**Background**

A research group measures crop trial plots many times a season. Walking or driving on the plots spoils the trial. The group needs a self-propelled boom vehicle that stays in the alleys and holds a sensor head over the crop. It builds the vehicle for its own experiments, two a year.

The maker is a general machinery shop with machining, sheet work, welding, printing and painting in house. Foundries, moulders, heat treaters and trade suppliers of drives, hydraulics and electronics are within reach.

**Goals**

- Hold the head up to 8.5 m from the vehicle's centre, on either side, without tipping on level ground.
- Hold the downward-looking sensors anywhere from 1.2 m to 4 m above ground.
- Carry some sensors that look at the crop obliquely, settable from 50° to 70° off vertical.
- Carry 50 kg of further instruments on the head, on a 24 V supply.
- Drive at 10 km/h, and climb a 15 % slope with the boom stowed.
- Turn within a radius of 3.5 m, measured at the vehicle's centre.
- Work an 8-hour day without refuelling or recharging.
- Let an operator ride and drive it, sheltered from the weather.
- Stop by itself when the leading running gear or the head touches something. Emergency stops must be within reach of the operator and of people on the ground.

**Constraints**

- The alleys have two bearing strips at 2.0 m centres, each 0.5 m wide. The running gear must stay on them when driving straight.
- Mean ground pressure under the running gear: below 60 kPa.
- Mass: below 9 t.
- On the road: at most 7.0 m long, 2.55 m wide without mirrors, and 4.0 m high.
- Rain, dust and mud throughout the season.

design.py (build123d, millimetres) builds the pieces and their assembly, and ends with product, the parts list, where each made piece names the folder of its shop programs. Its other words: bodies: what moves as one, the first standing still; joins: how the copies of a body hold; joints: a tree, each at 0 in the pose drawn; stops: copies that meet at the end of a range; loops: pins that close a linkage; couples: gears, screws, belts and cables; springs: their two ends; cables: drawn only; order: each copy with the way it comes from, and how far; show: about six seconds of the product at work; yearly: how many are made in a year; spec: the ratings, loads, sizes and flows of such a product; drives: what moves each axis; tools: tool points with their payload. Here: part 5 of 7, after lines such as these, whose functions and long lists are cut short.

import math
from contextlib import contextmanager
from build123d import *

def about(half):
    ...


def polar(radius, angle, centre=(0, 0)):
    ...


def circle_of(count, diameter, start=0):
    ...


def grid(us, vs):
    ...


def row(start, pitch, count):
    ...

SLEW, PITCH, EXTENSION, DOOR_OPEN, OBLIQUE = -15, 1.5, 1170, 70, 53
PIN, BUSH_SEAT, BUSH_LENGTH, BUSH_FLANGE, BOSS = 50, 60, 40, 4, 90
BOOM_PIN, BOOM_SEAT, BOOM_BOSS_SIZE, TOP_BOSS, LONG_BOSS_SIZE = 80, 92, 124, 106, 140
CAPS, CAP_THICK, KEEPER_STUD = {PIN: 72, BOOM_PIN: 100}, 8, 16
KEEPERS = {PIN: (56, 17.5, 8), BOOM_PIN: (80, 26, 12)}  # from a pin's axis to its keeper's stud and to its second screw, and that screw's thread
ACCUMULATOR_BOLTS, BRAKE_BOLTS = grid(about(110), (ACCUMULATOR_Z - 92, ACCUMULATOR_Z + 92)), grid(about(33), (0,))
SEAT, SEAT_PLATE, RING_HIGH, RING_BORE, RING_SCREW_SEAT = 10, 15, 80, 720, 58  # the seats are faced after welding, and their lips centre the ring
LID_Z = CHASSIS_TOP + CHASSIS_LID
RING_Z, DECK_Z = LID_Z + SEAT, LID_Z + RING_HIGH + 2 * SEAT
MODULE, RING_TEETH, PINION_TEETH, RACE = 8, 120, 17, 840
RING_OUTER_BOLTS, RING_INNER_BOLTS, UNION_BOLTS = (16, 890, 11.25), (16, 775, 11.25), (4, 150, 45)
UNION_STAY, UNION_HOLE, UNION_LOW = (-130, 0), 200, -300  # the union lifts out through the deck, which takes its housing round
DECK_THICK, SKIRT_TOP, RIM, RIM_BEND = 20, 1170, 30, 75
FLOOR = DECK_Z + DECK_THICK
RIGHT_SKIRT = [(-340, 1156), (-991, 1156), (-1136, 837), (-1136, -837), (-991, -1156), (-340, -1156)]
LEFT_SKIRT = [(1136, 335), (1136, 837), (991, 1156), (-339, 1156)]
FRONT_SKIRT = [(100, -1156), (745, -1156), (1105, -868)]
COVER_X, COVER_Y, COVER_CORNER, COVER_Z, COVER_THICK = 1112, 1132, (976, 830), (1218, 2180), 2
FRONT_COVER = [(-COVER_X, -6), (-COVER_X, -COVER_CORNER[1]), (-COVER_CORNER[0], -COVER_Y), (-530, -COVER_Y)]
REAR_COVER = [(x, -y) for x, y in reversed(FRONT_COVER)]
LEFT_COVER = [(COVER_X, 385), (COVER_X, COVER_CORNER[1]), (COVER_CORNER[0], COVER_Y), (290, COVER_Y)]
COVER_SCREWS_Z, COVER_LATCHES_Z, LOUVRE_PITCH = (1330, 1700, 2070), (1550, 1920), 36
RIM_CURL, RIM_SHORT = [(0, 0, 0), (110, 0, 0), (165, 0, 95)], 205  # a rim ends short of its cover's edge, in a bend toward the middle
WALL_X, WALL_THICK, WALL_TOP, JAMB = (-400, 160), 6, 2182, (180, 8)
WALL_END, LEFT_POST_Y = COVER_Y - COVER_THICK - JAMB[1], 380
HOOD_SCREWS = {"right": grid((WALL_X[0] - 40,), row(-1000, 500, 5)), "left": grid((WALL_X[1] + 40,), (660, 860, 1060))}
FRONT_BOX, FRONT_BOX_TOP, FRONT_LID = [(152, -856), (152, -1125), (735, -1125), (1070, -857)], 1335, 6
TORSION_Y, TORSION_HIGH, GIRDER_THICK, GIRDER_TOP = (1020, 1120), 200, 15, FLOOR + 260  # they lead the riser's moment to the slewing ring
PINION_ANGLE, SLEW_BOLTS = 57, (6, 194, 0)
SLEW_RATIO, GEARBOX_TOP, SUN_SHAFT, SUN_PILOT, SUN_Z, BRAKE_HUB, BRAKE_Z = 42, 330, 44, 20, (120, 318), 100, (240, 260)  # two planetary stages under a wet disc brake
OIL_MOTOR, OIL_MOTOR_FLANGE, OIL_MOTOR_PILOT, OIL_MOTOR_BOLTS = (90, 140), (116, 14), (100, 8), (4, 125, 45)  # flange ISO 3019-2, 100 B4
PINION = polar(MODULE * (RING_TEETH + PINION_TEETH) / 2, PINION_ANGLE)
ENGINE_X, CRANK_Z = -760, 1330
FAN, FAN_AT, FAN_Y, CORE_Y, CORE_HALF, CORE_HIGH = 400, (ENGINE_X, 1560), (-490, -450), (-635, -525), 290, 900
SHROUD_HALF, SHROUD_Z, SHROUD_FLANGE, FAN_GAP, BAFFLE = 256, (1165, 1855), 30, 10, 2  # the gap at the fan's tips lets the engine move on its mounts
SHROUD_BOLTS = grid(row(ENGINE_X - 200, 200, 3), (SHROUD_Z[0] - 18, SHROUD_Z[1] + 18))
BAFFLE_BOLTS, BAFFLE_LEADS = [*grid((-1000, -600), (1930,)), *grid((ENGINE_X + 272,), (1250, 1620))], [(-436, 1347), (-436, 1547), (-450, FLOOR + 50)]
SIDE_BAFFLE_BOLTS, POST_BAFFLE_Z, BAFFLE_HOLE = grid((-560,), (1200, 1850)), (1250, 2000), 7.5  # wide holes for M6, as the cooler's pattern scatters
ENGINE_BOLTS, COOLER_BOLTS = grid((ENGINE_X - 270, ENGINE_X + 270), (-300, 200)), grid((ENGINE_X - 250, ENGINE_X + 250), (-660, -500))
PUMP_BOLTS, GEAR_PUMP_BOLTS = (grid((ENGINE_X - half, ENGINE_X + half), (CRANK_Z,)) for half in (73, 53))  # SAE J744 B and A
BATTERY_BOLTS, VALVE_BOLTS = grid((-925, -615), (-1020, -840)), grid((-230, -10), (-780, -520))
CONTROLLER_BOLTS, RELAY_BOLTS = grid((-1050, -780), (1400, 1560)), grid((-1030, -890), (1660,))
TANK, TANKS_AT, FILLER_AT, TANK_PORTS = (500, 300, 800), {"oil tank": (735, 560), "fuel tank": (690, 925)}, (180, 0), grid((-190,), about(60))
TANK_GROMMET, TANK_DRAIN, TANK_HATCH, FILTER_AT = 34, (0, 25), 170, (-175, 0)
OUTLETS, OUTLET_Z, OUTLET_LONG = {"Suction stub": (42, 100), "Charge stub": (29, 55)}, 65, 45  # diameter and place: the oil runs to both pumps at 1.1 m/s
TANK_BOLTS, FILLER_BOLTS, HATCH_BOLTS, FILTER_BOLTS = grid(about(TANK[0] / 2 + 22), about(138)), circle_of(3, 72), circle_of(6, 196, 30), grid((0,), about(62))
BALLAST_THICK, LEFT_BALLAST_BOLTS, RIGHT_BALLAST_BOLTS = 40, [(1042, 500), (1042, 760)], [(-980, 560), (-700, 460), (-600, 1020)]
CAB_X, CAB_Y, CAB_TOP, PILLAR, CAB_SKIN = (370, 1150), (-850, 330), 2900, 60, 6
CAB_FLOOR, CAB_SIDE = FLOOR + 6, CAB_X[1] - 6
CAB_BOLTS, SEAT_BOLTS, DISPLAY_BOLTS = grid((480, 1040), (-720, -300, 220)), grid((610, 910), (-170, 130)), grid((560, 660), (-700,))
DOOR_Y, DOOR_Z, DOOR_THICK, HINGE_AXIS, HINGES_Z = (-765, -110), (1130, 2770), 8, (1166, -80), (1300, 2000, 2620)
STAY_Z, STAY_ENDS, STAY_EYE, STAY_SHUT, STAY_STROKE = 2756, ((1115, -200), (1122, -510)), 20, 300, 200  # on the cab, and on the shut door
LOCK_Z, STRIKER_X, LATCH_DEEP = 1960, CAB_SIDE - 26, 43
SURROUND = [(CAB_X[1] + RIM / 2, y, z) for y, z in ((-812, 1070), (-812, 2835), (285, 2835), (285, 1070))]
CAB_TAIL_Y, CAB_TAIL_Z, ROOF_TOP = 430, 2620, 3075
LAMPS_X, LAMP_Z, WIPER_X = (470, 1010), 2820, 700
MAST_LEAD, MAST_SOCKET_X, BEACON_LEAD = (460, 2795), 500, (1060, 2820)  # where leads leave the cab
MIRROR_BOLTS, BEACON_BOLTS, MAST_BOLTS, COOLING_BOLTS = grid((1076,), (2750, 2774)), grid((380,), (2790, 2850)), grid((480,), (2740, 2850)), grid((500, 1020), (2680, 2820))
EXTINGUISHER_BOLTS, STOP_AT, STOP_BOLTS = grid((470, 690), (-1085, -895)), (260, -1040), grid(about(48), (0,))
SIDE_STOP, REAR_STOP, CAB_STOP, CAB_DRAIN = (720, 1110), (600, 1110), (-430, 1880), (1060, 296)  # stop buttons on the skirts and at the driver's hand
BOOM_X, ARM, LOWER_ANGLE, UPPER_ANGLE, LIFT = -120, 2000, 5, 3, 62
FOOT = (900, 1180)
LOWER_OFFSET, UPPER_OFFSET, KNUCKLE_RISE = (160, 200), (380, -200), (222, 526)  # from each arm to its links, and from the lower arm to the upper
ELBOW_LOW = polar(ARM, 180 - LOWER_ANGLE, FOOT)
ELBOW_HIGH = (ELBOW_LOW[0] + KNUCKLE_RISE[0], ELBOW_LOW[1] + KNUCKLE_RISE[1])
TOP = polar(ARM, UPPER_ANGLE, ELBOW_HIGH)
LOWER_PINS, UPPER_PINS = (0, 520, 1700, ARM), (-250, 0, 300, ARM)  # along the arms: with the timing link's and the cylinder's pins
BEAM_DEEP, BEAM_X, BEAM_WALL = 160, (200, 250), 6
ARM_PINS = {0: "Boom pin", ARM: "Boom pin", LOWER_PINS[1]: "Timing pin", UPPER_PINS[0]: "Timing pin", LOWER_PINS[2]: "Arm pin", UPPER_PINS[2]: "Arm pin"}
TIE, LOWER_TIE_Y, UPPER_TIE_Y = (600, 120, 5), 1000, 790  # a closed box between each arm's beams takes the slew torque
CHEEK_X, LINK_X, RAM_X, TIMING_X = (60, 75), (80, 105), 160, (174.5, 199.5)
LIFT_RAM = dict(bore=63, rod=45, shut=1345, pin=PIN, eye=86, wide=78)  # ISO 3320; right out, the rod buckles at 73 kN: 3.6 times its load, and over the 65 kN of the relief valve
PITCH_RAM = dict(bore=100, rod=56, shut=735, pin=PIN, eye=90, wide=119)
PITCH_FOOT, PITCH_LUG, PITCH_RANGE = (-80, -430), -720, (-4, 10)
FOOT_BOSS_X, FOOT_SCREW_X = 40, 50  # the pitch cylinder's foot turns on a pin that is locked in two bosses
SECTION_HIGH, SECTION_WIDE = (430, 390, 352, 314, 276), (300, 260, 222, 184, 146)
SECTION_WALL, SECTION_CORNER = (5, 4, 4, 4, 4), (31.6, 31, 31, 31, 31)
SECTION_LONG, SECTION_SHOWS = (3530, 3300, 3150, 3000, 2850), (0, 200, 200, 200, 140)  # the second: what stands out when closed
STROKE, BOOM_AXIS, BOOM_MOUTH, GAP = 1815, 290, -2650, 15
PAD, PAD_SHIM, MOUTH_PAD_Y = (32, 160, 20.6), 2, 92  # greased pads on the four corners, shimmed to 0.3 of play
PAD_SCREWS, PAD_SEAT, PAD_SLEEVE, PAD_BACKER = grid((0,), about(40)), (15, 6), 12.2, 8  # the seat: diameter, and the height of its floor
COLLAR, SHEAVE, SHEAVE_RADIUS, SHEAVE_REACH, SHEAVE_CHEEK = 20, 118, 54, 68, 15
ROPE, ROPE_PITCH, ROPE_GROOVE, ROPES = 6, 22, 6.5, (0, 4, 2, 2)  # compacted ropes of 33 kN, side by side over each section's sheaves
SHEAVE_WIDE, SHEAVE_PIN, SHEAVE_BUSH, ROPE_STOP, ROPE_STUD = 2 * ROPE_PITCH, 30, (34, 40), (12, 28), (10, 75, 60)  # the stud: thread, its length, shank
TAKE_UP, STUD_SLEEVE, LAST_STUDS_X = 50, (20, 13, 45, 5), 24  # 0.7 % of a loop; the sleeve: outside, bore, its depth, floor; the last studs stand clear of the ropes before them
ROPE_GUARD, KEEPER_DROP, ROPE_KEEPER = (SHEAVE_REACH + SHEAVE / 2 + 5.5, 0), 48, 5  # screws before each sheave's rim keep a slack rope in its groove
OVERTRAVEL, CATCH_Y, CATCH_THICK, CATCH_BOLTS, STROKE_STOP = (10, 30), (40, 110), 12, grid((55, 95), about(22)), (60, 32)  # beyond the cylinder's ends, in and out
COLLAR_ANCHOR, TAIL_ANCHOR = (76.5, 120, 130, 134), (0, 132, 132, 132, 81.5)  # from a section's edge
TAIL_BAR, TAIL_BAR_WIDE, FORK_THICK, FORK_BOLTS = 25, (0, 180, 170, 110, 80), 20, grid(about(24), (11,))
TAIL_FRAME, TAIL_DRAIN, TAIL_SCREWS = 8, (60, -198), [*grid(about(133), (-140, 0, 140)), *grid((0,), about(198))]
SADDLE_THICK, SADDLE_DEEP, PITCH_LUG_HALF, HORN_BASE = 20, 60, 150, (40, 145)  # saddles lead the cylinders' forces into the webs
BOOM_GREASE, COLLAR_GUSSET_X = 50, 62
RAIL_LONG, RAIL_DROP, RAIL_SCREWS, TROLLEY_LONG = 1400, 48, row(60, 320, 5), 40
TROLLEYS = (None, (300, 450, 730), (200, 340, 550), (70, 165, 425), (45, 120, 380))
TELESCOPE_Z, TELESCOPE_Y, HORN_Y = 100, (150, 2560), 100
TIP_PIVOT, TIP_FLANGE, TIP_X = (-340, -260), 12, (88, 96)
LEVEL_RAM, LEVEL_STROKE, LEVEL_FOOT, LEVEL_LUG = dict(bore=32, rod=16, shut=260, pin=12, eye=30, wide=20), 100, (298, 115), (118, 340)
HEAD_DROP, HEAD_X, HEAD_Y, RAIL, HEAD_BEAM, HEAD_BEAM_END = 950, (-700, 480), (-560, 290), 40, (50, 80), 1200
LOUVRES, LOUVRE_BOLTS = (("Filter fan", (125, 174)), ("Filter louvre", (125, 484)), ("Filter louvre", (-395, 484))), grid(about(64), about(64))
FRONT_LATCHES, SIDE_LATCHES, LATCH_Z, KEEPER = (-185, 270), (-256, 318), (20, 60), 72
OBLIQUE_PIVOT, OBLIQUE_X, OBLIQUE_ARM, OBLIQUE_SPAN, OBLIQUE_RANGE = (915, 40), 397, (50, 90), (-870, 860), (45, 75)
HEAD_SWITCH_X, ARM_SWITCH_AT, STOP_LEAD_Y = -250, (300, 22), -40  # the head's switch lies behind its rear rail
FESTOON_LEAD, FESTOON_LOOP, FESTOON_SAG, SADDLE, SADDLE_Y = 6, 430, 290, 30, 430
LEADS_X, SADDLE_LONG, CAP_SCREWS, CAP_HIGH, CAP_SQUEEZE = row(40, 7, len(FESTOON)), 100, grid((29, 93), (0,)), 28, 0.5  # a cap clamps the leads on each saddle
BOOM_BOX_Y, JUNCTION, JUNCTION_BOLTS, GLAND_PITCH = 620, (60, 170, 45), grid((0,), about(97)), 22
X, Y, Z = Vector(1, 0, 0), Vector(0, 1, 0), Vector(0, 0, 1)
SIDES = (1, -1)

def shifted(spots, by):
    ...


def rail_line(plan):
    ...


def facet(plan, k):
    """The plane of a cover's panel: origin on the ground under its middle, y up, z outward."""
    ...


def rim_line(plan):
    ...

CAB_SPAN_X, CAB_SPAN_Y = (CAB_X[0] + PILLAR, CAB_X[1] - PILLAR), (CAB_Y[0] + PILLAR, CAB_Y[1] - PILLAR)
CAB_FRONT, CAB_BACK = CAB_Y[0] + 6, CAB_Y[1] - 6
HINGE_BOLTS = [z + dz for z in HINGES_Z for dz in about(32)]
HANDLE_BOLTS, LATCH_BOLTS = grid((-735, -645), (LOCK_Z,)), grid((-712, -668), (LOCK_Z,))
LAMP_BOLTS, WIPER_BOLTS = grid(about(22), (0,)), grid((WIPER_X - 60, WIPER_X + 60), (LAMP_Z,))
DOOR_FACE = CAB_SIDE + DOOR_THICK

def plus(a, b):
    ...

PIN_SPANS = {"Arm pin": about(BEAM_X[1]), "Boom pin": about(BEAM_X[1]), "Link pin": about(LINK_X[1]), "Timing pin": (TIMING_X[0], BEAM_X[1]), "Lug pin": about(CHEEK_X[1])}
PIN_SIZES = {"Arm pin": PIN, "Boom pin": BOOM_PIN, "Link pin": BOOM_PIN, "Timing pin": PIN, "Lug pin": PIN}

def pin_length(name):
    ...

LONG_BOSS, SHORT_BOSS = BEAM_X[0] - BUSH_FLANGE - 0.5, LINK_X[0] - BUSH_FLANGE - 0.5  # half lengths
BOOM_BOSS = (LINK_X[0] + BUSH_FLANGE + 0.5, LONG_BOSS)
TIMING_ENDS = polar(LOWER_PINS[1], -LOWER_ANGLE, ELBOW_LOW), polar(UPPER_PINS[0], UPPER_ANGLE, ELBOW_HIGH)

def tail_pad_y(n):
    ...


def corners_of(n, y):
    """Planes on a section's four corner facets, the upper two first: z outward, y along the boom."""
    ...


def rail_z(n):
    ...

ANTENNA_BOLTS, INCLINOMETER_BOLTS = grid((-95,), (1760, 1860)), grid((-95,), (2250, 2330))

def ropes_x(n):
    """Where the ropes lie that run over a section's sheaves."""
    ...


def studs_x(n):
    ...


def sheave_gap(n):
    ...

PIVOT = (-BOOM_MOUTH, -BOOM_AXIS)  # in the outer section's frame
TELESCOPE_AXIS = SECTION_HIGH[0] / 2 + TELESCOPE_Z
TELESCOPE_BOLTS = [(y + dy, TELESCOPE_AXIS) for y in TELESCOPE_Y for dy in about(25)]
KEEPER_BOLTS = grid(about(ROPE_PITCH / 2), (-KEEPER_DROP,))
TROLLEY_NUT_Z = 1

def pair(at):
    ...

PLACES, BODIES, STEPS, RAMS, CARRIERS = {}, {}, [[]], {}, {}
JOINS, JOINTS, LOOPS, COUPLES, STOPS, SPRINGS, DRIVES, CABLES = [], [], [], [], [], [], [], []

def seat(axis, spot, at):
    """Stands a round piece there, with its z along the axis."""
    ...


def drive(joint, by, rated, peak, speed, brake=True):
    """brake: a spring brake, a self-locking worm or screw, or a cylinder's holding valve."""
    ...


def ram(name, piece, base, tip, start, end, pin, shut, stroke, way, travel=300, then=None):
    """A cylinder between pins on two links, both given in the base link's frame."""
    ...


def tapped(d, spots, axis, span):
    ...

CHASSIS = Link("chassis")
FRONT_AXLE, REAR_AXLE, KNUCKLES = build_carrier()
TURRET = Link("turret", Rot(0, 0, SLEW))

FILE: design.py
def weld_turret():
    deck = TURRET.put("Deck")
    TURRET.put("Upper ring seat", Pos(0, 0, DECK_Z) * Rot(180, 0, 0), -Z, 60, weld=deck)
    for name, plan in (("Right", RIGHT_SKIRT), ("Left", LEFT_SKIRT), ("Front", FRONT_SKIRT)):
        band = TURRET.put(name + " skirt", travel=200, weld=deck)
        TURRET.capped(name + " rail", "Rail cap", rail_line(plan), weld=band)
    TURRET.put("Nose plate", travel=200, weld=deck)
    torsion = TURRET.put("Torsion box", Pos(0, sum(TORSION_Y) / 2, FLOOR + TORSION_HIGH / 2), weld=deck)
    girders = [TURRET.put(name + " girder", Pos(x + side * WALL_THICK, 0, 0), weld=[deck, torsion]) for name, x, side in zip(("Right", "Left"), WALL_X, (-1, 1))]
    walls = [TURRET.put(name, travel=1200, weld=[deck, girder]) for name, girder in zip(("Right wall", "Left wall"), girders)]
    for side, end in ((-1, -1), (-1, 1), (1, 1)):
        TURRET.put("Jamb", Pos(WALL_X[side > 0], end * (WALL_END + JAMB[1] / 2), 0) * Rot(0, 0, 90 - 90 * side), Z, 1200, weld=[deck, walls[side > 0]])
    for side, y in ((-1, 0), (1, LEFT_POST_Y)):
        TURRET.put("Cover post", Pos(side * (COVER_X - COVER_THICK - 20), y, 0) * Rot(0, 0, 90 - 90 * side), Z, 1200, weld=deck)
    box = TURRET.put("Front box", travel=400, weld=deck)
    TURRET.put("Front box lid", travel=100, weld=box)
    return deck, torsion


def fit_slew():
    outer = CHASSIS.put("Slewing ring outer", Pos(0, 0, RING_Z))
    TURRET.put("Slewing ring inner", Pos(0, 0, RING_Z), beside=True)
    CHASSIS.screws("Cap screw M16x90", circle_of(*RING_OUTER_BOLTS), Z, RING_Z + RING_SCREW_SEAT)
    with TURRET.aside("turret"):
        weld_tower(weld_turret())
    TURRET.screws("Hexagon bolt M16x60", circle_of(*RING_INNER_BOLTS), Z, FLOOR)
    CHASSIS.put("Rotary union stem", Pos(0, 0, LID_Z), Z, 1600)
    TURRET.put("Rotary union housing", Pos(0, 0, LID_Z), beside=True)
    CHASSIS.screws("Cap screw M10x35", circle_of(*UNION_BOLTS), Z, LID_Z + 15, Z * 1300)
    TURRET.screws("Hexagon bolt M10x30", [UNION_STAY], Z, FLOOR + 12)
    CHASSIS.put("Brake valve", Pos(0, 0, LID_Z + UNION_LOW), -Z, 300)
    CHASSIS.screws("Cap screw M8x75", BRAKE_BOLTS, -Z, LID_Z + UNION_LOW - 60, -Z * 200)
    gearbox, on_top = TURRET.within(Pos(*PINION, FLOOR)), Pos(0, 0, GEARBOX_TOP)
    pinion, rotor = (gearbox.within(body=name) for name in ("slew pinion", "slew rotor"))
    gearbox.put("Slew drive housing", travel=1300)
    output, sun = pinion.put("Slew drive pinion", beside=True), rotor.put("Slew drive input", beside=True)
    gearbox.screws("Cap screw M12x40", circle_of(*SLEW_BOLTS), Z, 20)
    motor = gearbox.put("Slew motor case", on_top, Z, 1000), rotor.put("Slew motor shaft", on_top, beside=True)
    gearbox.screws("Cap screw M10x35", circle_of(*OIL_MOTOR_BOLTS), Z, GEARBOX_TOP + OIL_MOTOR_FLANGE[1])
    TURRET.joint("slew", "hinge", CHASSIS, (0, 0, DECK_Z - 40), Z, (-180 - SLEW, 180 - SLEW))
    for link in (pinion, rotor):
        link.joint(link.body, "hinge", TURRET, (0, 0, 0), Z)
    COUPLES.append({"follows": "slew pinion", "drive": "slew", "ratio": RING_TEETH / PINION_TEETH, "between": [output, outer]})
    COUPLES.append({"follows": "slew rotor", "drive": "slew pinion", "ratio": SLEW_RATIO, "between": [sun, output], "unit": True})
    drive("slew", motor, 14000, 24000, 18)  # 93 N m through 42 x 120/17 at an efficiency of 0.88 is 24 kN m; full speed is 890 rpm and 45 l/min
    TURRET.put("Valve bank", Pos(0, 0, FLOOR), Z, 1200)
    TURRET.screws("Hexagon bolt M10x30", VALVE_BOLTS, Z, FLOOR + 12)


def fit_stop_button(axis, spot, at):
    button = TURRET.within(seat(axis, spot, at))
    button.put("Stop button", travel=100)
    button.screws("Cap screw M6x12", STOP_BOLTS, Z, 5)


def fit_tank(name, tank):
    oil, lid = name == "oil tank", TANK[2] + 5
    with tank.aside(name, Z, 1100):
        base = tank.put("Tank base")
        first = tank.put("Drain wall", travel=100, weld=base)
        second = tank.put("Outlet wall" if oil else "Tank wall", Rot(0, 0, 180), Z, 900, weld=[base, first])
        tank.put(name.capitalize() + " top", travel=100, weld=[first, second])
        tank.put("Drain socket", seat(X, TANK_DRAIN, TANK[0] / 2), X, 40, weld=first)
        if oil:
            for piece, (_, y) in OUTLETS.items():
                tank.put(piece, seat(-X, (y, OUTLET_Z), -TANK[0] / 2), -X, 40, weld=second)
            tank.put("Return filter", Pos(*FILTER_AT, lid), Z, 650)
            tank.screws("Cap screw M6x12", shifted(FILTER_BOLTS, FILTER_AT), Z, lid + 6)
        else:
            for spot in TANK_PORTS:
                tank.put("Fuel grommet", Pos(*spot, lid), Z, 30)
        tank.put("Drain plug", seat(X, TANK_DRAIN, TANK[0] / 2 + 16), X, 40)
        tank.put("Tank hatch", Pos(0, 0, lid), Z, 120)
        tank.screws("Button screw M6x12", HATCH_BOLTS, Z, lid + 4)
        tank.put("Filler cap", Pos(*FILLER_AT, lid), Z, 100)
        tank.screws("Button screw M5x12", shifted(FILLER_BOLTS, FILLER_AT), Z, lid + 3)
    tank.screws("Hexagon bolt M10x30", TANK_BOLTS, Z, 5)


def fit_machinery():
    on_floor, top = Pos(0, 0, FLOOR), FLOOR + BALLAST_THICK
    fit_stop_button(-X, SIDE_STOP, RIGHT_SKIRT[2][0])
    fit_stop_button(Y, REAR_STOP, LEFT_SKIRT[2][1])
    for name, bolts in (("Left ballast", LEFT_BALLAST_BOLTS), ("Right ballast", RIGHT_BALLAST_BOLTS)):
        TURRET.put(name, travel=1200)
        TURRET.screws("Hexagon bolt M16x60", bolts, Z, top)
    for name, bolts, foot in (("Vehicle controller", CONTROLLER_BOLTS, 6), ("Safety relay", RELAY_BOLTS, 6)):
        TURRET.put(name, Location(Plane((WALL_X[0] - WALL_THICK, 2 * sum(y for y, _ in bolts) / len(bolts), 0), x_dir=-Y, z_dir=-X)), -X, 900)
        TURRET.screws("Cap screw M6x12", bolts, -X, WALL_X[0] - WALL_THICK - foot)
    for name, bolts, screw in (("Battery", BATTERY_BOLTS, "Cap screw M8x20"), ("Cooler", COOLER_BOLTS, "Hexagon bolt M10x30")):
        TURRET.put(name, on_floor, Z, 1200)
        TURRET.screws(screw, bolts, Z, FLOOR + 6)
    for name, bolts in (("Fan shroud", SHROUD_BOLTS), ("Cooler baffle", BAFFLE_BOLTS)):
        TURRET.put(name, way=Y, travel=100, then=[-X * 70, Z * 1200])
        TURRET.screws("Button screw M6x12", bolts, Y, CORE_Y[1] + BAFFLE)
    for spot in BAFFLE_LEADS:
        TURRET.put("Head grommet", seat(Y, spot, CORE_Y[1] + BAFFLE), Y, 100, then=[-X * 100, Z * 1200])
    with TURRET.aside("power pack", Y, 30, Z * 1200):
        TURRET.put("Engine")
        TURRET.put("Travel pump", way=Y)
        TURRET.screws("Cap screw M12x40", PUMP_BOLTS, Y, 380, Z * 250)
        TURRET.put("Gear pump", way=Y)
        TURRET.screws("Hexagon bolt M10x30", GEAR_PUMP_BOLTS, Y, 635)
    TURRET.screws("Hexagon bolt M12x25", ENGINE_BOLTS, Z, FLOOR + 10, Z * 1200)
    TURRET.put("Side baffle", travel=1200)
    TURRET.screws("Button screw M6x12", SIDE_BAFFLE_BOLTS, -X, ENGINE_X - CORE_HALF - BAFFLE)
    TURRET.screws("Button screw M6x12", grid((COVER_THICK + 20 - COVER_X,), POST_BAFFLE_Z), -Y, -40 - BAFFLE)
    for name, at in TANKS_AT.items():
        fit_tank(name, TURRET.within(Pos(*at, top)))
    lid = FRONT_BOX_TOP + FRONT_LID
    TURRET.put("Extinguisher", Pos(0, 0, lid))
    TURRET.screws("Cap screw M6x12", EXTINGUISHER_BOLTS, Z, lid + 4)
    fit_stop_button(Z, STOP_AT, lid)


def fit_cab():
    cab = TURRET
    with cab.aside("cab", Z, 2000):
        floor = cab.put("Cab floor")
        pillars = {(i, j): cab.put("Cab pillar", Pos(CAB_X[i] + (0.5 - i) * PILLAR, CAB_Y[j] + (0.5 - j) * PILLAR, 0), Z, 100, weld=floor) for i in (0, 1) for j in (0, 1)}
        inner, outer = (cab.put(name, way=X * (2 * i - 1), travel=100, weld=[floor, pillars[i, 0], pillars[i, 1]]) for i, name in enumerate(("Cab inner side", "Cab door side")))
        front, back = (cab.put(name, way=Y * (2 * j - 1), travel=100, weld=[floor, pillars[0, j], pillars[1, j]]) for j, name in enumerate(("Cab front", "Cab back")))
        cab.put("Bay front", way=-X, travel=100, weld=pillars[0, 1])
        ceiling = cab.put("Cab ceiling", travel=100, weld=pillars.values())
        tail = cab.put("Cab tail", way=Y, travel=200, weld=ceiling)
        cab.put("Cab roof", travel=200, weld=ceiling)
        cab.capped("Door surround", "Rail cap", SURROUND, way=X, weld=[pillars[1, 0], pillars[1, 1]])
        cab.put("Door striker", seat(Y, (STRIKER_X, LOCK_Z), CAB_SPAN_Y[0]), Y, 60, then=X * 200, weld=pillars[1, 0])
        cab.put("Cab stay lug", Pos(*STAY_ENDS[0], STAY_Z), -Z, 150, then=X * 200, weld=outer)
        for spot in (MAST_LEAD, BEACON_LEAD):
            cab.put("Cab grommet", seat(-Y, spot, CAB_BACK - CAB_SKIN), -Y, 100, then=[-Z * 400, X * (700 - spot[0]), -Y * 1200])
        cab.rivet_nuts(6, BEACON_BOLTS, X, CAB_X[1], tail)
        cab.rivet_nuts(6, MAST_BOLTS, Y, CAB_TAIL_Y, tail)
        fit_stop_button(X, CAB_STOP, CAB_X[0] + 6 + CAB_SKIN)
    cab.screws("Hexagon bolt M12x25", CAB_BOLTS, Z, CAB_FLOOR, [Z * 1200, -Y * 1300])
    cab.put("Air conditioner", Location(Plane.XZ.offset(CAB_SKIN - CAB_BACK)), -Y, 100, then=[-Z * 400, -Y * 1200])
    cab.screws("Cap screw M6x12", COOLING_BOLTS, -Y, CAB_BACK - CAB_SKIN - 6, [-Y * 300, -Z * 400, -Y * 1000])
    for name, bolts in (("Seat", SEAT_BOLTS), ("Display", DISPLAY_BOLTS)):
        cab.put(name, Pos(0, 0, CAB_FLOOR), Vector(0, -0.9, 0.4) if name == "Seat" else Vector(0, 0.8, 0.6), 440 if name == "Seat" else 250, then=X * 1000)
        cab.screws("Cap screw M8x35", bolts, Z, CAB_FLOOR + 6, [-Y * 560, Z * 600, -Y * 600] if name == "Seat" else [Z * 500, -Y * 300])
    for name, on, way in (("Upper windscreen", front, -Y), ("Lower windscreen", front, -Y), ("Quarter glass", outer, X), ("Inner glass", inner, -X), ("Rear glass", back, Y)):
        cab.put(name, way=way, travel=30 if way == -Y else 100, then=Z * 1700 if way == -Y else X * 800 if way == Y else None, glue=on)  # on a polyurethane bead 3 thick, drawn as none
    for x in LAMPS_X:
        cab.put("Work lamp", Pos(x, CAB_FRONT, LAMP_Z + 45), -Y)
        cab.screws("Cap screw M6x12", shifted(LAMP_BOLTS, (x, LAMP_Z + 45)), -Y, CAB_FRONT - 4)
    for name, place, bolts, axis, at in (("Wiper", Pos(0, CAB_FRONT, 0), WIPER_BOLTS, -Y, CAB_FRONT - 5), ("Mirror", Pos(0, CAB_FRONT, 0), MIRROR_BOLTS, -Y, CAB_FRONT - 6),
                                         ("Beacon", Pos(CAB_X[1], 0, 0), BEACON_BOLTS, X, CAB_X[1] + 5), ("Anemometer", Pos(0, CAB_TAIL_Y, 0), MAST_BOLTS, Y, CAB_TAIL_Y + 6)):
        cab.put(name, place, axis)
        cab.screws("Cap screw M6x12" if axis == -Y else "Cap screw M6x20", bolts, axis, at)
    door = cab.within(Pos(*HINGE_AXIS) * Rot(0, 0, DOOR_OPEN) * Pos(-Vector(HINGE_AXIS)), "door")
    for z in HINGES_Z:
        leaf = cab.put("Door hinge leaf", Pos(*HINGE_AXIS, z), X, 100)
        strap = door.put("Door hinge strap", Pos(*HINGE_AXIS, z), beside=True)
    cab.screws("Cap screw M6x16", grid((HINGE_AXIS[1] + 42,), HINGE_BOLTS), X, CAB_SIDE + 8)
    with door.aside("door", -X, 20, -Y * 200):
        frame = door.put("Door frame")
        door.put("Door stay lug", Pos(*STAY_ENDS[1], STAY_Z), -X, 60, weld=frame)
        door.put("Door glass", way=X, travel=50, glue=frame)
        door.put("Door lock", way=X, travel=60)
        door.screws("Cap screw M6x16", HANDLE_BOLTS, X, DOOR_FACE + 10)
        door.put("Door latch", way=-X, travel=60)
        door.screws("Cap screw M6x50", LATCH_BOLTS, -X, CAB_SIDE - LATCH_DEEP)
    door.screws("Cap screw M6x16", grid((HINGE_AXIS[1] - 36,), HINGE_BOLTS), X, DOOR_FACE + 8)
    door.joint("door", "hinge", cab, (*HINGE_AXIS, HINGES_Z[1]), Z, (-DOOR_OPEN, 90 - DOOR_OPEN))
    hinge, middle = JOINTS[-1], STAY_Z - 0.2 - STAY_EYE / 2
    ends = [Vector(*STAY_ENDS[0], middle), (cab.frame.inverse() * door.frame * Pos(*STAY_ENDS[1], middle)).position]
    hinge["holds_by"] = list(ram("door stay", "Door stay", cab, door, *ends, Z, STAY_SHUT, STAY_STROKE, -Z, 100, Vector(400, -500, 0)))
    for link, spot in zip((cab, door), STAY_ENDS):
        link.put("Stay screw", seat(-Z, spot, STAY_Z - STAY_EYE - 0.4), -Z, 40)
    STOPS.extend([{"joint": "door", "at": -DOOR_OPEN, "between": [frame, outer]}, {"joint": "door", "at": 90 - DOOR_OPEN, "between": [strap, leaf]}])


def weld_rim(link, piece, line, rise, sheet):
    start, second, *_, before, end = map(Vector, line)
    curl = link.within(Location(Plane(end, x_dir=end - before, z_dir=Z * rise)))
    with link.aside(f"rim {len(PLACES.get('Rim curl', ())) + 1}", (second + before).normalized(), 100):
        rim = link.put(piece, weld=sheet)
        bend = curl.put("Rim curl", way=X, travel=30, weld=[rim, sheet])
        for on, name, tip, inner in ((link, rim, start, second), (curl, bend, *map(Vector, RIM_CURL[:0:-1]))):
            on.put("Rail cap", Location(Plane(tip, z_dir=inner - tip)), (tip - inner).normalized(), 20, weld=name)


def fit_covers():
    for name, plan, hand, side, end in (("Front cover", FRONT_COVER, "Right", -1, -1), ("Rear cover", REAR_COVER, "Right", -1, 1), ("Left cover", LEFT_COVER, "Left", 1, 1)):
        out = Vector(side, end, 0).normalized()
        with TURRET.aside(name.lower(), out, 500):
            sheet = TURRET.put(name)
            for z, rise in zip((COVER_Z[0] + 5, COVER_Z[1] - RIM / 2), SIDES[::-1] if plan is REAR_COVER else SIDES):
                weld_rim(TURRET.within(Pos(0, 0, z) * Rot(180 * (plan is REAR_COVER), 0, 0)), hand + " rim", rim_line(LEFT_COVER if side > 0 else FRONT_COVER), rise, sheet)
            inserts = [("Corner grille", 1, "weld")] * (side < 0) + [("Cooler grille", 0, "weld"), ("Sight window", 2, "glue")] * (end < 0)
            for piece, k, join in inserts:
                TURRET.put(piece, Location(facet(plan, k)), Z, 1000, **{join: sheet})
            latches = [TURRET.within(seat(X, (LEFT_POST_Y - 24, z), COVER_X - COVER_THICK) * Rot(0, 0, -90)) for z in COVER_LATCHES_Z if side > 0]
            for latch in latches:
                latch.put("Cover latch", travel=40)
                latch.screws("Button screw M5x12", [(0, KEEPER)], -Z, 0)
        for latch in latches:
            latch.screws("Button screw M5x12", [(0, 0)], Z, 5)
        if side < 0:
            TURRET.screws("Button screw M6x12", grid((end * 24,), COVER_SCREWS_Z), -X, -COVER_X)
        TURRET.screws("Button screw M6x12", grid((WALL_X[side > 0] + side * (JAMB[0] - 22),), COVER_SCREWS_Z), Y * end, end * COVER_Y)
    for hand, screws in HOOD_SCREWS.items():
        TURRET.put(hand.capitalize() + " hood", way=Z, travel=100)
        TURRET.screws("Button screw M6x12", screws, Z, WALL_TOP + 3)


LIFT_CYLINDER = "hydraulic cylinder 63/45 x 1060 with bushed, greased eyes, counterbalance valve and position encoder, 210 bar"
PITCH_CYLINDER = "hydraulic cylinder 100/56 x 130 with bushed, greased eyes, counterbalance valve and position encoder, 210 bar"
TELESCOPE_CYLINDER = "hydraulic cylinder 80/45 x 1815 with cushioned ends, G3/4 ports, holding valve and position encoder, 210 bar pulling, relieved at 140 bar pushing"
SECTION_NAMES = ("Outer", "First", "Second", "Third", "Fourth")
SLIDES = (None, "telescope", "second section", "third section", "fourth section")
TOWER = TURRET.within(Pos(BOOM_X, 0, 0))
LOWER_ARM = TOWER.within(Pos(0, *ELBOW_LOW) * Rot(-LOWER_ANGLE, 0, 0), "lower arm")
ELBOW = TOWER.within(body="elbow")
UPPER_ARM = TOWER.within(Pos(0, *ELBOW_HIGH) * Rot(UPPER_ANGLE, 0, 0), "upper arm")
BRACKET = TOWER.within(Pos(0, *TOP), "boom bracket")
SECTIONS = [BRACKET.within(Rot(-PITCH, 0, 0) * Pos(0, BOOM_MOUTH - sum(SECTION_SHOWS[: n + 1]) - n * EXTENSION, BOOM_AXIS), name.lower() + " section") for n, name in enumerate(SECTION_NAMES)]
FIRST_HANGER = SECTIONS[0].within(Pos(SECTION_WIDE[0] / 2, SADDLE_Y, rail_z(0)))
CHEEKS = (Pos(CHEEK_X[0], 0, 0), Pos(-CHEEK_X[1], 0, 0))


def keeper_angle(spot, tail):
    """A keeper's tail points to the middle of its arm or link, unless it is given."""
    return 180 * (spot[0] > ARM / 2) if tail is None else tail


def weld_stud(link, name, spot, on, side=1, tail=None):
    reach = KEEPERS[PIN_SIZES[name]][0]
    link.put("Keeper stud", seat(X * side, polar(reach, keeper_angle(spot, tail), spot), side * PIN_SPANS[name][1]), X * side, 30, weld=on)

def pin_up(link, name, spot, side=1, tail=None, wall=0):
    """Pushes a pin home, and screws a keeper to its end on that side and a cap to the other. wall: it comes through the turret's right wall, from so much further out."""
    d, angle, kind = PIN_SIZES[name], keeper_angle(spot, tail), "Pin" if PIN_SIZES[name] == PIN else "Boom pin"
    start, end = (side * (x + play) for x, play in zip(PIN_SPANS[name], about(0.3)))
    up, turn, (_, off, thread) = Vector(0, -250, 1200), Rot(0, 0, side * angle), KEEPERS[d]
    beyond = lambda way: [X * way * wall, up] if wall else None
    link.put(name, seat(X * side, spot, start) * turn, -X if wall else X * side, pin_length(name) + 20, then=beyond(-1))
    for piece, way, at in ((" keeper", side, end), (" cap", -side, start)):
        link.put(kind + piece, seat(X * way, spot, at) * turn, X * way, BEAM_X[1] + 12 - abs(at) if wall else 20, then=up if wall else None)
        link.screws("Hexagon bolt M12x25", [spot], X * way, at + way * CAP_THICK, beyond(way))
    link.screws("Cap screw M8x20" if thread < 12 else "Hexagon bolt M12x25", [polar(off, angle, spot)], X * side, end + side * CAP_THICK, beyond(side))


def weld_tower(base):
    with TOWER.aside("tower", Z, 1200):
        plates = weld_cheeks(TOWER, "Tower plate", [("Long boss", FOOT, LONG_BOSS), ("Short boss", plus(FOOT, LOWER_OFFSET), SHORT_BOSS)])
    JOINS.extend([name, under, "weld"] for name in plates for under in base)


def weld_cheeks(link, piece, bosses):
    """Two plates on their bosses, with a bush in each end of these and a grease nipple between."""
    first = link.put(piece, CHEEKS[0])
    turn = lambda spot: Rot(0, 0, 180 * (spot == (0, 0)))  # under the boom, the nipple looks down
    names = [link.put(boss, seat(X, spot, -half) * turn(spot), -X, 2 * half, weld=first) for boss, spot, half in bosses]
    plates = first, link.put(piece, CHEEKS[1], -X, 200, weld=names)
    if link is BRACKET:
        for side, web in zip(SIDES, plates):
            link.put("Foot boss", seat(X * side, PITCH_FOOT, side * FOOT_BOSS_X) * Rot(0, 0, 90 + 90 * side), X * side, 60, weld=web)
    for name, (boss, spot, half) in zip(names, bosses):
        link.bushes(name, X, spot, about(half), "Boom bush")
        link.nipple(seat(X, spot, 0) * turn(spot), LONG_BOSS_SIZE if boss == "Long boss" else BOOM_BOSS_SIZE, 0)
    return plates


def weld_arm(arm, name, pins, tie_y):
    upper = arm.put("Arm tie", Pos(0, tie_y, 0))
    box = [upper, arm.put("Arm tie", Pos(0, tie_y, 0) * Rot(0, 180, 0), -Z, 60, weld=upper)]
    for side in SIDES:
        hand = Rot(0, 90 - 90 * side, 0)
        web = arm.put(name + " web", hand, X * side, 60, weld=box)
        channel = arm.put(name + " channel", hand, X * side, 60, weld=web)
        for y in pins:
            arm.put("Top boss" if ARM_PINS[y] == "Boom pin" else "Arm boss", seat(X * side, (y, 0), side * BEAM_X[0]), X * side, 70, weld=[web, channel])
            if side > 0 or ARM_PINS[y] == "Timing pin":
                weld_stud(arm, ARM_PINS[y], (y, 0), channel, side)
        if pins is UPPER_PINS:
            arm.put("Boom guide", Pos(side * (BEAM_X[0] + 22), 0, 0), Z, 60, weld=channel)


def fit_links(body, foot, on, tip, angle, ends):
    """The pair of links that keeps the elbow or the bracket level, pinned to the elbow."""
    links = TOWER.within(Pos(0, *ends) * Rot(angle, 0, 0), body)
    for k, x in enumerate((LINK_X[0], -LINK_X[1])):
        with links.aside(f"{body} {k + 1}", Y, ARM + 500):
            bar = links.put("Levelling link", Pos(x, 0, 0))
            for y in (0, ARM):
                links.put("Link eye", seat(X, (y, 0), x), X, 40, weld=bar)
                if x > 0:
                    weld_stud(links, "Link pin", (y, 0), bar)
    pin_up(links, "Link pin", (0, 0))
    links.joint(body, "hinge", on, (0, foot, 0), X)
    links.loop(tip, (0, ARM - foot, 0), X)
    return links


def build_riser():
    with LOWER_ARM.aside("lower arm"):
        weld_arm(LOWER_ARM, "Lower arm", LOWER_PINS, LOWER_TIE_Y)
    with ELBOW.aside("elbow", Z, 900):
        weld_cheeks(ELBOW, "Elbow plate", [("Long boss", ELBOW_LOW, LONG_BOSS), ("Long boss", ELBOW_HIGH, LONG_BOSS),
                                           ("Short boss", plus(ELBOW_LOW, LOWER_OFFSET), SHORT_BOSS), ("Short boss", plus(ELBOW_HIGH, UPPER_OFFSET), SHORT_BOSS)])
    pin_up(LOWER_ARM, "Boom pin", (0, 0))
    LOWER_ARM.joint("lift", "hinge", TURRET, (0, ARM, 0), -X, (0, LIFT))
    ELBOW.joint("elbow", "hinge", LOWER_ARM, (0, *ELBOW_LOW), X)
    lower_links = fit_links("lower links", ARM, TURRET, ELBOW, -LOWER_ANGLE, plus(ELBOW_LOW, LOWER_OFFSET))
    with UPPER_ARM.aside("upper arm", Z, 500):
        weld_arm(UPPER_ARM, "Upper arm", UPPER_PINS, UPPER_TIE_Y)
    pin_up(UPPER_ARM, "Boom pin", (0, 0))
    UPPER_ARM.joint("upper arm", "hinge", ELBOW, (0, 0, 0), X)
    upper_links = fit_links("upper links", 0, ELBOW, BRACKET, UPPER_ANGLE, plus(ELBOW_HIGH, UPPER_OFFSET))
    with BRACKET.aside("boom bracket", Y, 700):
        weld_cheeks(BRACKET, "Bracket plate", [("Short boss", (0, 0), SHORT_BOSS), ("Short boss", UPPER_OFFSET, SHORT_BOSS)])
    pin_up(upper_links, "Link pin", (ARM, 0))
    BRACKET.joint("boom bracket", "hinge", UPPER_ARM, (0, 0, 0), X)
    foot, top, (low, high) = polar(LOWER_PINS[2], -LOWER_ANGLE, ELBOW_LOW), polar(UPPER_PINS[2], UPPER_ANGLE, ELBOW_HIGH), TIMING_ENDS
    for side, hand in zip(SIDES, ("left", "right")):
        timing = TOWER.within(Pos(0, *low) * Rot(math.degrees(math.atan2(high[1] - low[1], high[0] - low[0])), 0, 0), hand + " timing link")
        with timing.aside(timing.body, Y, 1000):
            face = min(side * x for x in TIMING_X)
            bar = timing.put("Timing link", Pos(face, 0, 0))
            for y in (0, math.dist(low, high)):
                eye = timing.put("Timing eye", seat(X, (y, 0), face), X, 40, weld=bar)
                timing.put("Timing bush", seat(X, (y, 0), face), X, 40, press=eye)
        pin_up(LOWER_ARM, "Timing pin", (LOWER_PINS[1], 0), side)
        pin_up(UPPER_ARM, "Timing pin", (UPPER_PINS[0], 0), side)
        timing.joint(timing.body, "hinge", LOWER_ARM, (side * TIMING_X[1], 0, 0), X)
        timing.loop(UPPER_ARM, (side * TIMING_X[1], math.dist(low, high), 0), X)
        cylinder = ram(hand + " lift", "Lift cylinder", TOWER.within(body=LOWER_ARM.body), UPPER_ARM, (side * RAM_X, *foot), (side * RAM_X, *top), X, LIFT_RAM["shut"], 1060,
                       (Vector(0, *foot) - Vector(0, *top)).normalized(), 1600)
    drive("lift", cylinder, 100000, 118000, 4)  # both cylinders, with the riser low, where it asks most; 84000 at the top; one is named
    for arm, y, way in ((LOWER_ARM, LOWER_PINS[2], -Z), (UPPER_ARM, UPPER_PINS[2], Z)):
        arm.put("Ram spacer", seat(X, (y, 0), 0), way)
        pin_up(arm, "Arm pin", (y, 0))
    return lower_links


def fit_sheaves(n, place, name):
    section, spot, gap = SECTIONS[n], (SHEAVE_REACH, 0), sheave_gap(n)
    fork, end = section.within(place), gap / 2 + SHEAVE_CHEEK + 0.3
    for k, x in enumerate(row(0.3 - gap / 2, SHEAVE_WIDE + 0.3, ROPES[n] // 2)):
        wheel = section.within(place, f"{name} {k + 1}")
        with wheel.aside(wheel.body, Y, 130):
            rim = wheel.put("Sheave", seat(X, spot, x))
            wheel.put("Sheave bush", seat(X, spot, x + (SHEAVE_WIDE - SHEAVE_BUSH[1]) / 2), X, 50, press=rim)
        wheel.joint(wheel.body, "hinge", section, (x + SHEAVE_WIDE / 2, *spot), X)
    fork.put("Long sheave pin" if n == 1 else "Sheave pin", seat(X, spot, -end), X, 2 * end + 20)
    for side in SIDES:
        fork.put("Sheave pin cap", seat(X * side, spot, side * end), X * side, 20)
        fork.screws("Hexagon bolt M12x25", [spot], X * side, side * (end + 5))
        fork.screws("Cap screw M8x75" if n == 1 and side > 0 else "Cap screw M8x35", [ROPE_GUARD], X * side, side * (gap / 2 + SHEAVE_CHEEK))


def sheave_places(n):
    """Ahead of the mouth for the ropes that draw the next section out, behind the tail for those that draw it in."""
    half = SECTION_HIGH[n] / 2
    return Pos(0, 0, SECTION_WALL[n] + GAP / 2 - half - SHEAVE_RADIUS) * Rot(180, 0, 0), Pos(0, SECTION_LONG[n] + TAIL_BAR, half + GAP / 2 - SHEAVE_RADIUS)


def rope_ends(n, x):
    """Where two ropes over a section's sheaves end: at the stud and the fork of the section behind, and under and in the tail bar of the one ahead."""
    half, tail = SECTION_HIGH[n + 1] / 2, SECTION_LONG[n + 1]
    return (Vector(studs_x(n)[ropes_x(n).index(x)], COLLAR + STUD_SLEEVE[2] - TAKE_UP, -SECTION_HIGH[n - 1] / 2 - COLLAR_ANCHOR[n - 1]), Vector(x, -FORK_THICK, SECTION_HIGH[n] / 2 + GAP / 2),
            Vector(x, tail + TAIL_BAR, -half - GAP / 2), Vector(x, tail, half - TAIL_ANCHOR[n + 1]))


def weld_section(n):
    section, name = SECTIONS[n], SECTION_NAMES[n]
    lower = section.put(name + " lower shell")
    upper = section.put(name + " upper shell", travel=100, weld=lower)
    if n < 4:
        band = section.put(name + " collar", way=-Y, travel=60, weld=[lower, upper])
    if n:
        for k, plane in enumerate(corners_of(n, tail_pad_y(n))):
            section.put("Pad backer", Location(plane.offset(-SECTION_WALL[n])), Y, 200, weld=upper if k < 2 else lower)
        bridge = section.put(name + " tail bar", Pos(0, SECTION_LONG[n], 0), Y, 60, weld=[lower, upper])
    if 0 < n < 4:
        for place, on in zip(sheave_places(n), (band, bridge)):
            for x in (sheave_gap(n) / 2, -sheave_gap(n) / 2 - SHEAVE_CHEEK):
                section.within(place).put("Sheave cheek", Pos(x, 0, 0), Y, 100, weld=on)
    if n == 1:
        ribs = [section.put("Horn saddle", Pos(0, y, 0), Z, 80, weld=upper) for y in (HORN_BASE[0] - SADDLE_THICK, HORN_BASE[1])]
        horns = [section.put("Horn", place, Z, 60, weld=[upper, *ribs]) for place in CHEEKS]
        weld_stud(section, "Lug pin", (HORN_Y + 20, TELESCOPE_AXIS), horns[0], tail=-90)
    if n == 4:
        weld_tip([lower, upper])
    if n:
        ends = (CATCH_Y[0] - OVERTRAVEL[0] - STROKE_STOP[0] / 2, CATCH_Y[1] + STROKE + OVERTRAVEL[1] + STROKE_STOP[0] / 2) if n > 1 else ()  # the first section is pinned to the cylinder
        return [section.put("Stroke stop", seat(X * side, (SECTION_SHOWS[n] + y, 0), side * SECTION_WIDE[n] / 2), X * side, 40, weld=[lower, upper]) for side in SIDES for y in ends]
    FIRST_HANGER.put("Lead saddle", Pos(0, 0, -4), X, 60, weld=upper)
    section.put("Boom tail", Pos(0, SECTION_LONG[0], 0), Y, 60, weld=[lower, upper])
    ribs = [section.put("Pitch saddle", Pos(0, PIVOT[0] + PITCH_LUG + y, 0), -Z, 80, weld=lower) for y in (-PITCH_LUG_HALF - SADDLE_THICK, PITCH_LUG_HALF)]
    bosses, seats = [], [seat(X * side, PIVOT, side * BOOM_BOSS[0]) * Rot(0, 0, 90 + 90 * side) for side in SIDES]
    for side, place, boss_seat in zip(SIDES, CHEEKS, seats):
        cheek = section.put("Boom cheek", Pos(side * (SECTION_WIDE[0] / 2 + 7.5) - 7.5, 0, 0), X * side, 60, weld=[lower, upper])
        bosses.append(section.put("Boom boss", boss_seat, X * side, 130, weld=cheek))
        section.put("Mouth doubler", Pos(side * (SECTION_WIDE[0] / 2 + 3), 0, 0), X * side, 60, weld=[lower, upper, band])
        section.put("Collar gusset", Pos(side * COLLAR_GUSSET_X, 0, 0), -Z, 100, weld=[lower, band])
        lug = section.put("Pitch lug", place, -Z, 80, weld=[lower, *ribs])
        if side > 0:
            weld_stud(section, "Lug pin", (PIVOT[0] + PITCH_LUG, PIVOT[1]), lug, tail=0)
        for y in TELESCOPE_Y:
            section.put("Cylinder cheek", Pos(side * (CHEEK_X[0] + 6) - 6, y, 0), Z, 60, weld=upper)
    for side, boss, boss_seat in zip(SIDES, bosses, seats):
        section.bushes(boss, X, PIVOT, sorted(side * x for x in BOOM_BOSS), "Boom bush")
        section.nipple(boss_seat, BOOM_BOSS_SIZE, BOOM_GREASE)


def clamp_leads(hanger, screw):
    hanger.put("Lead cap", Pos(0, 0, -4), Z, 20, then=X * 150)
    hanger.screws(screw, CAP_SCREWS, Z, CAP_HIGH - 4, X * 150)


def build_section(n):
    """A section with all that runs inside it."""
    section, name = SECTIONS[n], SECTION_NAMES[n].lower()
    stops = weld_section(n)
    if 0 < n < 4:
        fit_sheaves(n, sheave_places(n)[1], name + " tail sheave")
    for x in ropes_x(n - 1) if n > 1 else ():
        _, _, under, inside = rope_ends(n - 1, x)
        section.put("Rope stop", Pos(under) * Rot(-90, 0, 0), Y, 200)
        section.put("Rope stop", Pos(inside) * Rot(90, 0, 0), -Z, 24, then=Y * 200)
    for x in ropes_x(n - 1)[::2] if n > 1 else ():
        keeper = section.within(Pos(x + ROPE_PITCH / 2, inside.Y + TAIL_BAR, inside.Z))
        keeper.put("Rope keeper", way=Y, travel=200)
        keeper.screws("Cap screw M6x16", KEEPER_BOLTS, Y, ROPE_KEEPER, Y * 200)
    if n:
        rail = section.within(Pos(SECTION_WIDE[n] / 2, 0, rail_z(n)))
        rail.put("Festoon rail", Pos(0, 20, 0), X, 40)
        rail.screws("Button screw M5x16", grid([20 + y for y in RAIL_SCREWS], (0,)), X, 10)
        for k, y in enumerate(TROLLEYS[n]):
            trolley, bunched = rail.within(Pos(0, y, 0), f"{name} trolley {k + 1}"), 22 + 20 * (n < 4) + (TROLLEY_LONG + 2) * k
            trolley.put("Trolley", way=Y, travel=RAIL_LONG + 100 - y, then=X * 100)
            clamp_leads(trolley, "Cap screw M5x30")
            trolley.screws("Lock nut M5", CAP_SCREWS, -Z, TROLLEY_NUT_Z, X * 150)
            trolley.joint(trolley.body, "slide", section, (8, 0, 0), Y)
            CARRIERS.setdefault(n, []).append(trolley)
            COUPLES.append({"follows": trolley.body, "drive": SLIDES[n], "ratio": round((y - bunched) / EXTENSION, 3), "cable": True})  # drawn out as its loops tighten and pushed home by the next collar, not at a steady ratio
        for corner in (section.within(Location(plane)) for plane in corners_of(n, tail_pad_y(n))):
            corner.put("Pad shim", travel=30)
            corner.put("Tail pad", Pos(0, 0, PAD_SHIM), travel=30)
            for k, spot in enumerate(PAD_SCREWS):
                corner.put("Pad sleeve", Pos(*spot, PAD_SHIM), travel=30, beside=k)
            corner.screws("Cap screw M8x20", PAD_SCREWS, Z, PAD_SHIM + PAD_SEAT[1])
    if n < 4:
        with section.aside(SECTION_NAMES[n + 1].lower() + " section", -Y, SECTION_LONG[n + 1]):
            inner_stops = build_section(n + 1)
        for k, corner in enumerate(section.within(Location(plane)) for plane in corners_of(n, MOUTH_PAD_Y)):
            inside = Pos(0, 0, -SECTION_WALL[n] - PAD_SHIM)
            corner.put("Pad shim", inside, -Y, 200, then=Z * 200)
            corner.put("Mouth pad", inside * Rot(0, 180, 0), -Y, 200, then=Z * 200)
            corner.screws("Cap screw M6x20", PAD_SCREWS, Z, 0)
            if k > 1:
                corner.put("Grease nipple", travel=15)
        if n < 3:
            fork = section.within(Pos(0, 0, SECTION_HIGH[n] / 2))
            fork.put("Rope fork" if n else "Outer rope fork", travel=100)
            fork.screws("Cap screw M8x35", FORK_BOLTS, -Y, -FORK_THICK)
            for x in ropes_x(n + 1):
                anchor, notch, *_ = rope_ends(n + 1, x)
                section.put("Rope stud", Pos(anchor) * Rot(90, 0, 0), -Y, 100, then=-Z * 200)
                back = COLLAR + sum(STUD_SLEEVE[2:])
                section.put("Stud sleeve", seat(-Y, (anchor.X, anchor.Z), back), Y, 80, then=-Z * 200)
                for y in (back, back + 8.4):
                    section.put("Nut M10", seat(Y, (anchor.X, anchor.Z), y) * Rot(0, 0, 90), Y, 40, then=-Z * 200)
                section.screws("Cap screw M6x16", [(anchor.X, COLLAR / 2)], -Z, anchor.Z - ROPE_STUD[0] / 2 - 1 - 16)  # its tip locks the shank, so that the rope can't unlay
                section.put("Rope stop", Pos(notch) * Rot(90, 0, 0), -Y, 20, then=Z * 200)
        shut, full = OVERTRAVEL if n else (0, 0)
        joint, span = SLIDES[n + 1], (-EXTENSION - shut, STROKE - EXTENSION + full)
        SECTIONS[n + 1].joint(joint, "slide", section, (0, SECTION_SHOWS[n + 1] + EXTENSION + MOUTH_PAD_Y, 0), -Y, span)
        if n:
            for side in SIDES[::-1]:
                catch = section.put("Catch block", Pos(side * (SECTION_WIDE[n] / 2 - SECTION_WALL[n] - CATCH_THICK / 2), 0, 0), -Y, 200, then=X * side * 200)
                section.screws("Cap screw M8x16", CATCH_BOLTS, X * side, side * SECTION_WIDE[n] / 2)
            STOPS.extend({"joint": joint, "at": at, "between": [stop, catch]} for at, stop in zip(span, inner_stops))
            fit_sheaves(n, sheave_places(n)[0], name + " mouth sheave")
            COUPLES.append({"follows": joint, "drive": SLIDES[n], "ratio": 1, "cable": True})
    return stops


def fit_on_boom(piece, bolts, way=Z):
    top = SECTION_HIGH[0] / 2
    SECTIONS[0].put(piece, Pos(bolts[0][0], (bolts[0][1] + bolts[1][1]) / 2, top), way)
    SECTIONS[0].screws("Cap screw M6x12", bolts, Z, top + 6)


def fit_boom():
    outer, first = SECTIONS[:2]
    with outer.aside("boom", -Y, 60, Z * 1100):
        build_section(0)
        clamp_leads(FIRST_HANGER, "Cap screw M5x25")
        outer.put("Tail cover", Pos(0, SECTION_LONG[0] + TAIL_FRAME, 0), Y, 60)
        outer.screws("Button screw M6x12", TAIL_SCREWS, Y, SECTION_LONG[0] + TAIL_FRAME + 3)
        for piece, bolts in (("Inertial unit", INCLINOMETER_BOLTS), ("Junction box", shifted(JUNCTION_BOLTS, (0, BOOM_BOX_Y)))):
            fit_on_boom(piece, bolts)
        eye = (HORN_Y + 20, TELESCOPE_AXIS)
        telescope = outer.put("Telescope cylinder barrel"), first.put("Telescope cylinder rod", Pos(0, *eye), beside=True)
        for side in SIDES:
            outer.screws("Hexagon bolt M16x40", TELESCOPE_BOLTS, X * side, side * (CHEEK_X[0] + 12))
        pin_up(first, "Lug pin", eye, tail=-90)
        fit_on_boom("Boom antenna", ANTENNA_BOLTS, -X)
        pitch = ram("pitch", "Pitch cylinder", BRACKET, outer, (0, *PITCH_FOOT), (0, *polar(PITCH_LUG, -PITCH)), X, PITCH_RAM["shut"], 130, -Z)
        pin_up(outer, "Lug pin", (PIVOT[0] + PITCH_LUG, PIVOT[1]), tail=0)
    pin_up(UPPER_ARM, "Boom pin", (ARM, 0))
    BRACKET.put("Flush pin", seat(X, PITCH_FOOT, -CHEEK_X[1]) * Rot(0, 0, 180), X, 170)
    BRACKET.screws("Cap screw M10x35", grid(about(FOOT_SCREW_X), PITCH_FOOT[:1]), -Z, PITCH_FOOT[1] - BOSS / 2, Y * 300)
    outer.joint("boom pitch", "hinge", BRACKET, (0, *PIVOT), -X, PITCH_RANGE)
    drive("boom pitch", pitch, 62000, 66000, 2)
    STOPS.extend({"joint": "telescope", "at": at, "between": list(telescope[::-1])} for at in (-EXTENSION, STROKE - EXTENSION))
    drive("telescope", telescope, 56000, 70000, 245)  # rated: its pull at 165 bar, for about 35000 of friction at full reach; peak: at the relief valves


def fit_riser():
    """Riser and boom are put together beside the machine, lowered into the turret and pinned through its walls."""
    with TOWER.aside("riser", Z, 1400):
        lower_links = build_riser()
        fit_boom()
    pin_up(LOWER_ARM, "Boom pin", (ARM, 0), wall=130)
    pin_up(lower_links, "Link pin", (ARM, 0), wall=270)


LEVELLING_ACTUATOR = "electric linear actuator 24 V 5 A, 4500 N, stroke 100, self-locking, with potentiometer"
YAW_GEARMOTOR = "servo gearmotor 24 V 200 W, 90 N m at its planetary gearbox, with driver, spring brake and absolute encoder"
YAW_BEARING = "crossed roller bearing RU124X, 80 x 165 x 22 with ten mounting holes in each ring, static 50.9 kN"
ROLL_DRIVE = "servo gearmotor 24 V 200 W with worm slewing bearing, driver and absolute encoder, 600 N m, self-locking"
SENSOR_THREADS, UNIT_THREADS = tapped(6, grid(pair(0), (0,)), X, (0, 14)), tapped(6, grid(pair(0), (0,)), X, (0, -14))
LOUVRE_THREADS = tapped(5, LOUVRE_BOLTS, X, (0, -12))
TIP = SECTIONS[4].within(Pos(0, *TIP_PIVOT))
COLUMN = TIP.within(Rot(PITCH, 0, 0), "column")
YOKE = COLUMN.within(Rot(0, 0, -SLEW), "yoke")
HEAD = YOKE.within(Pos(0, 0, -HEAD_DROP), "head")
SLANT = HEAD.within(Pos(0, *OBLIQUE_PIVOT) * Rot(-OBLIQUE, 0, 0), "oblique unit")
HEAD_SWITCH = HEAD.within(seat(Y, (HEAD_SWITCH_X, RAIL / 2), HEAD_Y[1]) * Rot(0, 0, 180))
ARM_SWITCH = SLANT.within(seat(X, ARM_SWITCH_AT, OBLIQUE_X + OBLIQUE_ARM[0] / 2))
LUGS_X = (LEVEL_RAM["wide"] / 2 + 0.3, -LEVEL_RAM["wide"] / 2 - 6.3)


def weld_tip(shells):
    flange = TIP.put("Tip flange", way=-Y, travel=60, weld=shells)
    for x in LUGS_X:
        TIP.put("Actuator lug", Pos(x, *LEVEL_FOOT) * Rot(180, 0, 0), -Y, 60, weld=flange)
    sides = [TIP.put("Tip side", Pos(x, 0, 0), -Y, 60, weld=flange) for x in (TIP_X[0], -TIP_X[1])]
    TIP.put("Tip bar", way=-Y, travel=60, weld=sides)


def bolt_through(link, size, spot, span, then=None):
    """A bolt from +x with its lock nut."""
    link.screws("Hexagon bolt " + size, [spot], X, span[1], then)
    link.screws("Lock nut " + size.partition("x")[0], [spot], -X, span[0], then)
